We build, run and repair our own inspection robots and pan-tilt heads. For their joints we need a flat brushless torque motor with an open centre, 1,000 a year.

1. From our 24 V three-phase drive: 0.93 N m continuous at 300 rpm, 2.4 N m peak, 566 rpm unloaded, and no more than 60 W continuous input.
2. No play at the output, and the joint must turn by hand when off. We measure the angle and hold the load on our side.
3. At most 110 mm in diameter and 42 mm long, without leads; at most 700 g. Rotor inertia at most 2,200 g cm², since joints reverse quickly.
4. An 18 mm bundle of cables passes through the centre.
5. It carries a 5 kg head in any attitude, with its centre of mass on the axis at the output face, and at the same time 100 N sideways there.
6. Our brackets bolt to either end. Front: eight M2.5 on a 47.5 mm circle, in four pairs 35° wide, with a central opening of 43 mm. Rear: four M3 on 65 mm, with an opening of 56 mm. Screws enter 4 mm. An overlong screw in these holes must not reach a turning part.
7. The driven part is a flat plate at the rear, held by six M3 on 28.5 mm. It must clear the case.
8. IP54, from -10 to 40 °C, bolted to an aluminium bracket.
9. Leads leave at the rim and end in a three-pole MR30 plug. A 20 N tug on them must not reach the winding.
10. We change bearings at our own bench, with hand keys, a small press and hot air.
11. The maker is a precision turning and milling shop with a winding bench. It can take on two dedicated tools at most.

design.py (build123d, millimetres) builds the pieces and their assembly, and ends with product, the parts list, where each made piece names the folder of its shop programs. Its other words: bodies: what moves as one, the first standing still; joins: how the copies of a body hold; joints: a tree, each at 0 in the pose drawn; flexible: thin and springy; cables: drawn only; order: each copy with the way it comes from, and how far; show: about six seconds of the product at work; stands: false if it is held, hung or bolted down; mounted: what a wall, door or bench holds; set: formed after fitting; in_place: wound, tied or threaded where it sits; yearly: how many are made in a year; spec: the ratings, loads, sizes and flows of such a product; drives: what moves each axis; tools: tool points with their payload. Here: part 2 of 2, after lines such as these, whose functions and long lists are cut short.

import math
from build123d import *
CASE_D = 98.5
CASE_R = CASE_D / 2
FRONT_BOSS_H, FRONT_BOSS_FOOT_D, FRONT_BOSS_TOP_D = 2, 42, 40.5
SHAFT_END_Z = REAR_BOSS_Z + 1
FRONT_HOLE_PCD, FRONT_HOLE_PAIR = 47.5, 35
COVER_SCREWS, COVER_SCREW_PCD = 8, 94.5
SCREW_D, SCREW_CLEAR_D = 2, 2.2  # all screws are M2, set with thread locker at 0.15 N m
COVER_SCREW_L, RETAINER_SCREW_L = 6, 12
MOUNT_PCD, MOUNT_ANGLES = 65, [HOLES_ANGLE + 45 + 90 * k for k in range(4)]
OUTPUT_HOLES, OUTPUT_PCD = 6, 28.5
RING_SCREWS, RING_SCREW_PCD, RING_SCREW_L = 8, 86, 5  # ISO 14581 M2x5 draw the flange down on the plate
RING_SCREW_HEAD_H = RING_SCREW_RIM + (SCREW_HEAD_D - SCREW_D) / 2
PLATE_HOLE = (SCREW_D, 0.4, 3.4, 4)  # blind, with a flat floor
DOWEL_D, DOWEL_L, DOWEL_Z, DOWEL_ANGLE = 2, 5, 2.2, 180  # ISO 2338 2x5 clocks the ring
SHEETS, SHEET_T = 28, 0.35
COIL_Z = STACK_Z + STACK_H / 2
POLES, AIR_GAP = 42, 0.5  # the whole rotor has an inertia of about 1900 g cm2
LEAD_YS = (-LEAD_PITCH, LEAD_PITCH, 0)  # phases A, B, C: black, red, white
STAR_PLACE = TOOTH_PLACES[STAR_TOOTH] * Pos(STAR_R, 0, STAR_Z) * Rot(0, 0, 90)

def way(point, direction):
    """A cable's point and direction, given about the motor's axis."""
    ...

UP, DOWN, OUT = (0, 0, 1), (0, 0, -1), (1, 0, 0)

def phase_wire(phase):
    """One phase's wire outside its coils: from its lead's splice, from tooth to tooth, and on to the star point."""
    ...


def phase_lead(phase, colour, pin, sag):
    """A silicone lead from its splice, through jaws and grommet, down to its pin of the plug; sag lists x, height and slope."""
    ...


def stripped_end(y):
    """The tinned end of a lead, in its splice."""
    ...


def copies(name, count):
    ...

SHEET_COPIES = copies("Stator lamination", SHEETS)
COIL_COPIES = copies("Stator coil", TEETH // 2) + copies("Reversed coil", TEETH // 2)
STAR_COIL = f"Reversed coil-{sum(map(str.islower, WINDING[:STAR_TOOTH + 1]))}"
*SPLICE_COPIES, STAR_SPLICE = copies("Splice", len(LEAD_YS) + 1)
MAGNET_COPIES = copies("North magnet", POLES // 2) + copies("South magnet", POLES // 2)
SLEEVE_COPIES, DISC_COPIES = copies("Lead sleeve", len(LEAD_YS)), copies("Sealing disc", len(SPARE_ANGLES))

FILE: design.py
FROM_FRONT, FROM_REAR, FROM_OUTSIDE = [0, -1, 0], [0, 1, 0], way((0, 0, 0), OUT)[2]
ALONG_STAR = way((0, 0, 0), STAR_PLACE.x_axis.direction)[2]
FRONT_BEARING_NAME = "deep groove ball bearing 6806-2RZ/C4, non-contact seals, 30 x 42 x 7"
REAR_BEARING_NAME = "deep groove ball bearing 6807-2RZ/C4, non-contact seals, 35 x 47 x 7"
COIL_WIRE = {"bought": "enamelled copper winding wire 0.5, class 180, 0.77 m wound on the tooth", "material": "copper", "finish": "copper",
             "grams": 1.35, "flexible": True}
GREASE = {"bought": "water-resistant calcium sulphonate grease, NLGI 2", "material": "grease", "finish": "black plastic", "grams": 0.07}
SHRINK_SLEEVE = {"bought": "heat-shrink sleeve 2.4, clear polyolefin, 125 C", "material": "polyolefin", "finish": "clear", "grams": 0.01, "flexible": True}
BLACK = "#2a2b31 anodised aluminium"

product = {
    "name": "Hollow-shaft direct-drive torque motor (robot joint)",
    "yearly": 1000,
    "pieces": {
        "Front plate": {"folder": "front_plate", "material": "aluminium 6061-T6", "finish": BLACK},
        "Ribbed ring": {"folder": "ribbed_ring", "material": "aluminium 6061-T6", "finish": BLACK},
        "Rear cover": {"folder": "rear_cover", "material": "aluminium 6061-T6", "finish": BLACK},
        "Retainer": {"folder": "retainer", "material": "aluminium 6061-T6", "finish": BLACK},
        "Hollow shaft": {"folder": "hollow_shaft", "material": "aluminium 6061-T6", "finish": "aluminium", "set": True},
        "Rotor ring": {"folder": "rotor_ring", "material": "structural steel S355", "finish": "#1e1f22 zinc steel"},
        "Stator lamination": {"folder": "lamination", "material": "electrical steel M270-35A", "finish": "steel"},
        "Lead grommet": {"folder": "grommet", "material": "silicone", "finish": "black rubber"},
        "Core insulation": {"bought": "epoxy resin, insulating powder of class F, fused on 0.15 thick", "material": "resin", "finish": "#2f8f5b plastic", "grams": 2.5},
        "Stator coil": COIL_WIRE,
        "Reversed coil": COIL_WIRE,
        "Splice": {"bought": "crimp splice terminal 2 x 4, tinned copper, 20 AWG, 10 A", "material": "copper", "finish": "nickel", "grams": 0.08},
        "Star sleeve": SHRINK_SLEEVE,
        "Lacing tape": {"bought": "braided polyester lacing cord, flat, 1.3 x 0.2", "material": "fabric", "finish": "white plastic", "grams": 0.01, "flexible": True},
        "North magnet": {"bought": "NdFeB N42SH arc magnet 10 x 5 x 1.95, north pole inward, end marked red", "material": "NdFeB", "finish": "nickel", "grams": 0.75},
        "South magnet": {"bought": "NdFeB N42SH arc magnet 10 x 5 x 1.95, south pole inward", "material": "NdFeB", "finish": "nickel", "grams": 0.75},
        "Balancing putty": {"bought": "epoxy resin, filled, for balancing", "material": "resin", "finish": "blue plastic", "grams": 0.04},
        "Front bearing outer ring": {"bought": FRONT_BEARING_NAME, "material": "bearing steel 100Cr6", "finish": "steel", "grams": 16},
        "Front bearing inner ring": {"bought": FRONT_BEARING_NAME, "material": "bearing steel 100Cr6", "finish": "steel", "grams": 8},
        "Rear bearing outer ring": {"bought": REAR_BEARING_NAME, "material": "bearing steel 100Cr6", "finish": "steel", "grams": 18},
        "Rear bearing inner ring": {"bought": REAR_BEARING_NAME, "material": "bearing steel 100Cr6", "finish": "steel", "grams": 9},
        "Snap ring": {"bought": "snap ring for bores SB 42", "material": "spring steel", "finish": "blackened steel", "grams": 3.2, "flexible": True},
        "Wave spring": {"bought": "gap-type wave spring for bore 47, inside 41, 0.45 thick, free height 2.2", "material": "stainless spring steel 301",
                        "finish": "steel", "grams": 1.4, "flexible": True},
        "Cover O-ring": {"bought": "ORING 88x1", "material": "rubber NBR", "finish": "black rubber"},  # stretched by 1 % in its groove
        "Bearing O-ring": {"bought": "ORING 47x1", "material": "rubber NBR", "finish": "black rubber"},  # greased, so that the ring still slides
        "Seam sealant": {"bought": "silicone resin flange sealant, neutral cure, formed in place", "material": "silicone", "finish": "black rubber", "grams": 0.2},
        "Front grease": GREASE,
        "Rear grease": GREASE,
        "Cover screw": {"bought": f"ISO4762 M2x{COVER_SCREW_L}", "finish": "blackened steel"},
        "Retainer screw": {"bought": f"ISO4762 M2x{RETAINER_SCREW_L}", "finish": "blackened steel"},
        "Ring screw": {"bought": f"countersunk screw ISO 14581 M2x{RING_SCREW_L}, T6, A4 (not magnetic)", "material": "stainless steel 316", "finish": "steel", "grams": 0.15,
                       "threads": [{"male": True, "d": SCREW_D, "pitch": PLATE_HOLE[1], "from": [0, 0, -RING_SCREW_HEAD_H], "to": [0, 0, -RING_SCREW_L]}]},
        "Dowel": {"bought": f"ISO2338 {DOWEL_D}x{DOWEL_L}"},
        "Lead sleeve": SHRINK_SLEEVE,
        "Sealing disc": {"bought": "self-adhesive polyester disc 6 x 0.2, clear, 130 C", "material": "PET", "finish": "clear", "grams": 0.01},
        "Phase plug": {"bought": "MR30 three-pole plug, 15 A", "material": "PA6", "finish": "yellow plastic", "grams": 1.5},
    },
    "bodies": {
        "case": ["Front plate-1"],
        "rotor": ["Hollow shaft-1", "Rotor ring-1", *MAGNET_COPIES, "Balancing putty-1", "Retainer-1", *copies("Retainer screw", OUTPUT_HOLES),
                  "Front bearing inner ring-1", "Rear bearing inner ring-1"],
    },
    "joins": [
        ["Seam sealant-1", "Front plate-1", "glue"],
        ["Dowel-1", "Front plate-1", "glue"],
        ["Front bearing outer ring-1", "Front plate-1", "press"],
        ["Snap ring-1", "Front plate-1", "snap"],
        ["Wave spring-1", "Rear cover-1", "press"],
        *[[one, other, "glue"] for one, other in zip(SHEET_COPIES, SHEET_COPIES[1:])],  # the strip's bonding varnish, baked in the stack
        *[[sheet, "Front plate-1", "glue"] for sheet in SHEET_COPIES],
        *[["Core insulation-1", sheet, "glue"] for sheet in (SHEET_COPIES[0], SHEET_COPIES[-1])],
        *[[coil, "Core insulation-1", "tie"] for coil in COIL_COPIES],  # wound tight and then varnished
        *[[sleeve, splice, "crimp"] for sleeve, splice in zip([*SLEEVE_COPIES, "Star sleeve-1"], [*SPLICE_COPIES, STAR_SPLICE])],  # shrunk on
        ["Lacing tape-1", STAR_COIL, "tie"],
        ["Lacing tape-1", "Star sleeve-1", "tie"],
        *[[sleeve, "Lead grommet-1", "press"] for sleeve in SLEEVE_COPIES],  # just behind it, the ring's screws clamp them between the jaws
        *[[disc, "Rear cover-1", "glue"] for disc in DISC_COPIES],
        ["Rotor ring-1", "Hollow shaft-1", "press"],
        ["Hollow shaft-1", "Rotor ring-1", "stake"],
        *[[magnet, "Rotor ring-1", "glue"] for magnet in MAGNET_COPIES],
        ["Balancing putty-1", "Hollow shaft-1", "glue"],
        ["Front bearing inner ring-1", "Hollow shaft-1", "press"],
        ["Rear bearing inner ring-1", "Hollow shaft-1", "press"],
    ],
    "joints": [{"name": "output", "type": "hinge", "on": "case", "moves": "rotor", "at": [0, COIL_Z, CASE_R], "axis": FROM_REAR}],
    # Direct drive: 0.39 N m/A at 2.49 A rated and 6.51 A peak, counted from lead to lead; 566 rpm at 24 V. No brake.
    # Of the 0.97 N m at rated current, iron, balls and grease take about 0.04 at 349 rpm; no seal rubs.
    "drives": [{"joint": "output", "by": [SHEET_COPIES[SHEETS // 2], "Rotor ring-1"], "rated": 0.93, "peak": 2.4, "speed": 566 * 6, "brake": False}],
    "tools": [{"on": "Hollow shaft-1", "at": [0, SHAFT_END_Z, CASE_R], "payload_kg": 5}],
    # One rail: three-phase current from the host's 24 V drive, 2.49 A rated and 6.51 A peak, through the MR30 plug (15 A).
    # Black, red and white leads (20 AWG) are spliced to phases A, B and C. From each splice one wire runs through
    # its twelve coils, six of each hand, to the star point's splice; 1.7 ohm between leads.
    "cables": [
        phase_lead(0, "black plastic", 0, [(-46, 7.6, 0.26), (-57, 5.3, 0.17), (-73, 3, 0.1)]),
        phase_lead(1, "#e8352e plastic", -1, [(-46, 11.7, 0.38), (-57, 8, 0.28), (-73, 4.8, 0.14)]),
        phase_lead(2, "white plastic", 1, [(-46, 9.6, 0.32), (-57, 6.6, 0.22), (-73, 4, 0.12)]),
        *[stripped_end(y) for y in LEAD_YS],
        *[run for phase in range(3) for run in phase_wire(phase)],
    ],
    "order": [
        {"put": ["Front plate-1"]},
        {"put": ["Dowel-1"], "from": FROM_REAR, "travel": 20},
        {"put": ["Front bearing outer ring-1", "Front bearing inner ring-1"], "from": FROM_REAR, "travel": 25},
        {"put": ["Snap ring-1"], "from": FROM_REAR, "travel": 20},
        {"group": "stator", "steps": [
            {"put": [SHEET_COPIES[0]]},
            *[{"put": [sheet], "from": FROM_REAR, "travel": 10} for sheet in SHEET_COPIES[1:]],
            {"put": ["Core insulation-1"], "in_place": "poured"},  # sprayed as powder and melted on
            {"put": COIL_COPIES, "in_place": "wound"},
            {"group": "star point", "steps": [
                {"put": [STAR_SPLICE]},
                {"put": ["Star sleeve-1"], "from": ALONG_STAR, "travel": 10}]},
            {"put": ["@star point"], "from": FROM_FRONT, "travel": 10},
            {"put": ["Lacing tape-1"], "in_place": "tied"},
            {"group": "lead set", "steps": [
                {"put": SPLICE_COPIES},
                *[{"put": [sleeve], "from": FROM_OUTSIDE, "travel": 10} for sleeve in SLEEVE_COPIES],
                {"put": ["Lead grommet-1"], "from": FROM_OUTSIDE, "travel": 10}]},
            {"put": ["@lead set"], "from": FROM_FRONT, "travel": 10}]},  # all four splices are made, and the winding tested, in the open
        {"put": ["@stator"], "from": FROM_REAR, "travel": 25},  # the grommet drops into its slot, and the leads lie on the lower jaw
        {"put": ["Seam sealant-1"], "in_place": "poured"},
        {"put": ["Ribbed ring-1"], "from": FROM_REAR, "travel": 25},
        {"put": copies("Ring screw", RING_SCREWS), "from": FROM_REAR, "travel": 30},
        {"group": "rotor", "steps": [
            {"put": ["Hollow shaft-1"]},
            {"put": ["Rotor ring-1"], "from": FROM_REAR, "travel": 35},
            {"put": MAGNET_COPIES[:POLES // 2], "from": FROM_FRONT, "travel": 25},  # north into every second slot, then south between them
            {"put": MAGNET_COPIES[POLES // 2:], "from": FROM_FRONT, "travel": 25},
            {"put": ["Balancing putty-1"], "in_place": "poured"},  # pressed on as a paste
            {"put": ["Rear bearing outer ring-1", "Rear bearing inner ring-1"], "from": FROM_REAR, "travel": 20}]},
        {"put": ["@rotor"], "from": FROM_REAR, "travel": 35},  # on a guide, with the front bearing's inner ring backed from the front
        {"put": ["Front grease-1"], "in_place": "poured"},
        {"put": ["Retainer-1"], "from": FROM_FRONT, "travel": 15},
        {"put": copies("Retainer screw", OUTPUT_HOLES), "from": FROM_FRONT, "travel": 15},
        {"group": "cover", "steps": [
            {"put": ["Rear cover-1"]},
            {"put": ["Wave spring-1"], "from": FROM_FRONT, "travel": 15},
            {"put": ["Bearing O-ring-1"], "from": FROM_FRONT, "travel": 10},
            {"put": ["Cover O-ring-1"], "from": FROM_FRONT, "travel": 10},
            {"put": ["Rear grease-1"], "in_place": "poured"},
            {"put": DISC_COPIES, "from": FROM_FRONT, "travel": 10}]},
        {"put": ["@cover"], "from": FROM_REAR, "travel": 20},
        {"put": copies("Cover screw", COVER_SCREWS), "from": FROM_REAR, "travel": 20},
        {"put": ["Phase plug-1"], "from": [-1, 0, 0], "travel": 15},
    ],
    "show": [{"move": {"output": 90}, "seconds": 1}, {"move": {"output": -135}, "seconds": 1.5},
             {"move": {"output": 720}, "seconds": 3.5, "steady": True}],
    "stands": False,
    "mounted": ["Front plate-1"],
    "spec": {
        "size": [None, SHAFT_END_Z + FRONT_BOSS_H, CASE_D],
        "grams": 550,
        "volts": 24,
        "watts": 60,
        "ip": 54,  # by the greased gaps and the bearings' seals behind them, two O-rings, sealant, grommet and discs; the plug is not sealed
        "mates": [["Front plate-1", f"PCD {FRONT_HOLE_PCD}"], ["Rear cover-1", f"PCD {MOUNT_PCD}"], ["Hollow shaft-1", f"PCD {OUTPUT_PCD}"]],
        "loads": [{"joint": "output", "newton_metres": 2.4}, {"on": "Hollow shaft-1", "newtons": 100, "way": [0, 0, -1], "at": [0, SHAFT_END_Z, CASE_R]}],
    },
}
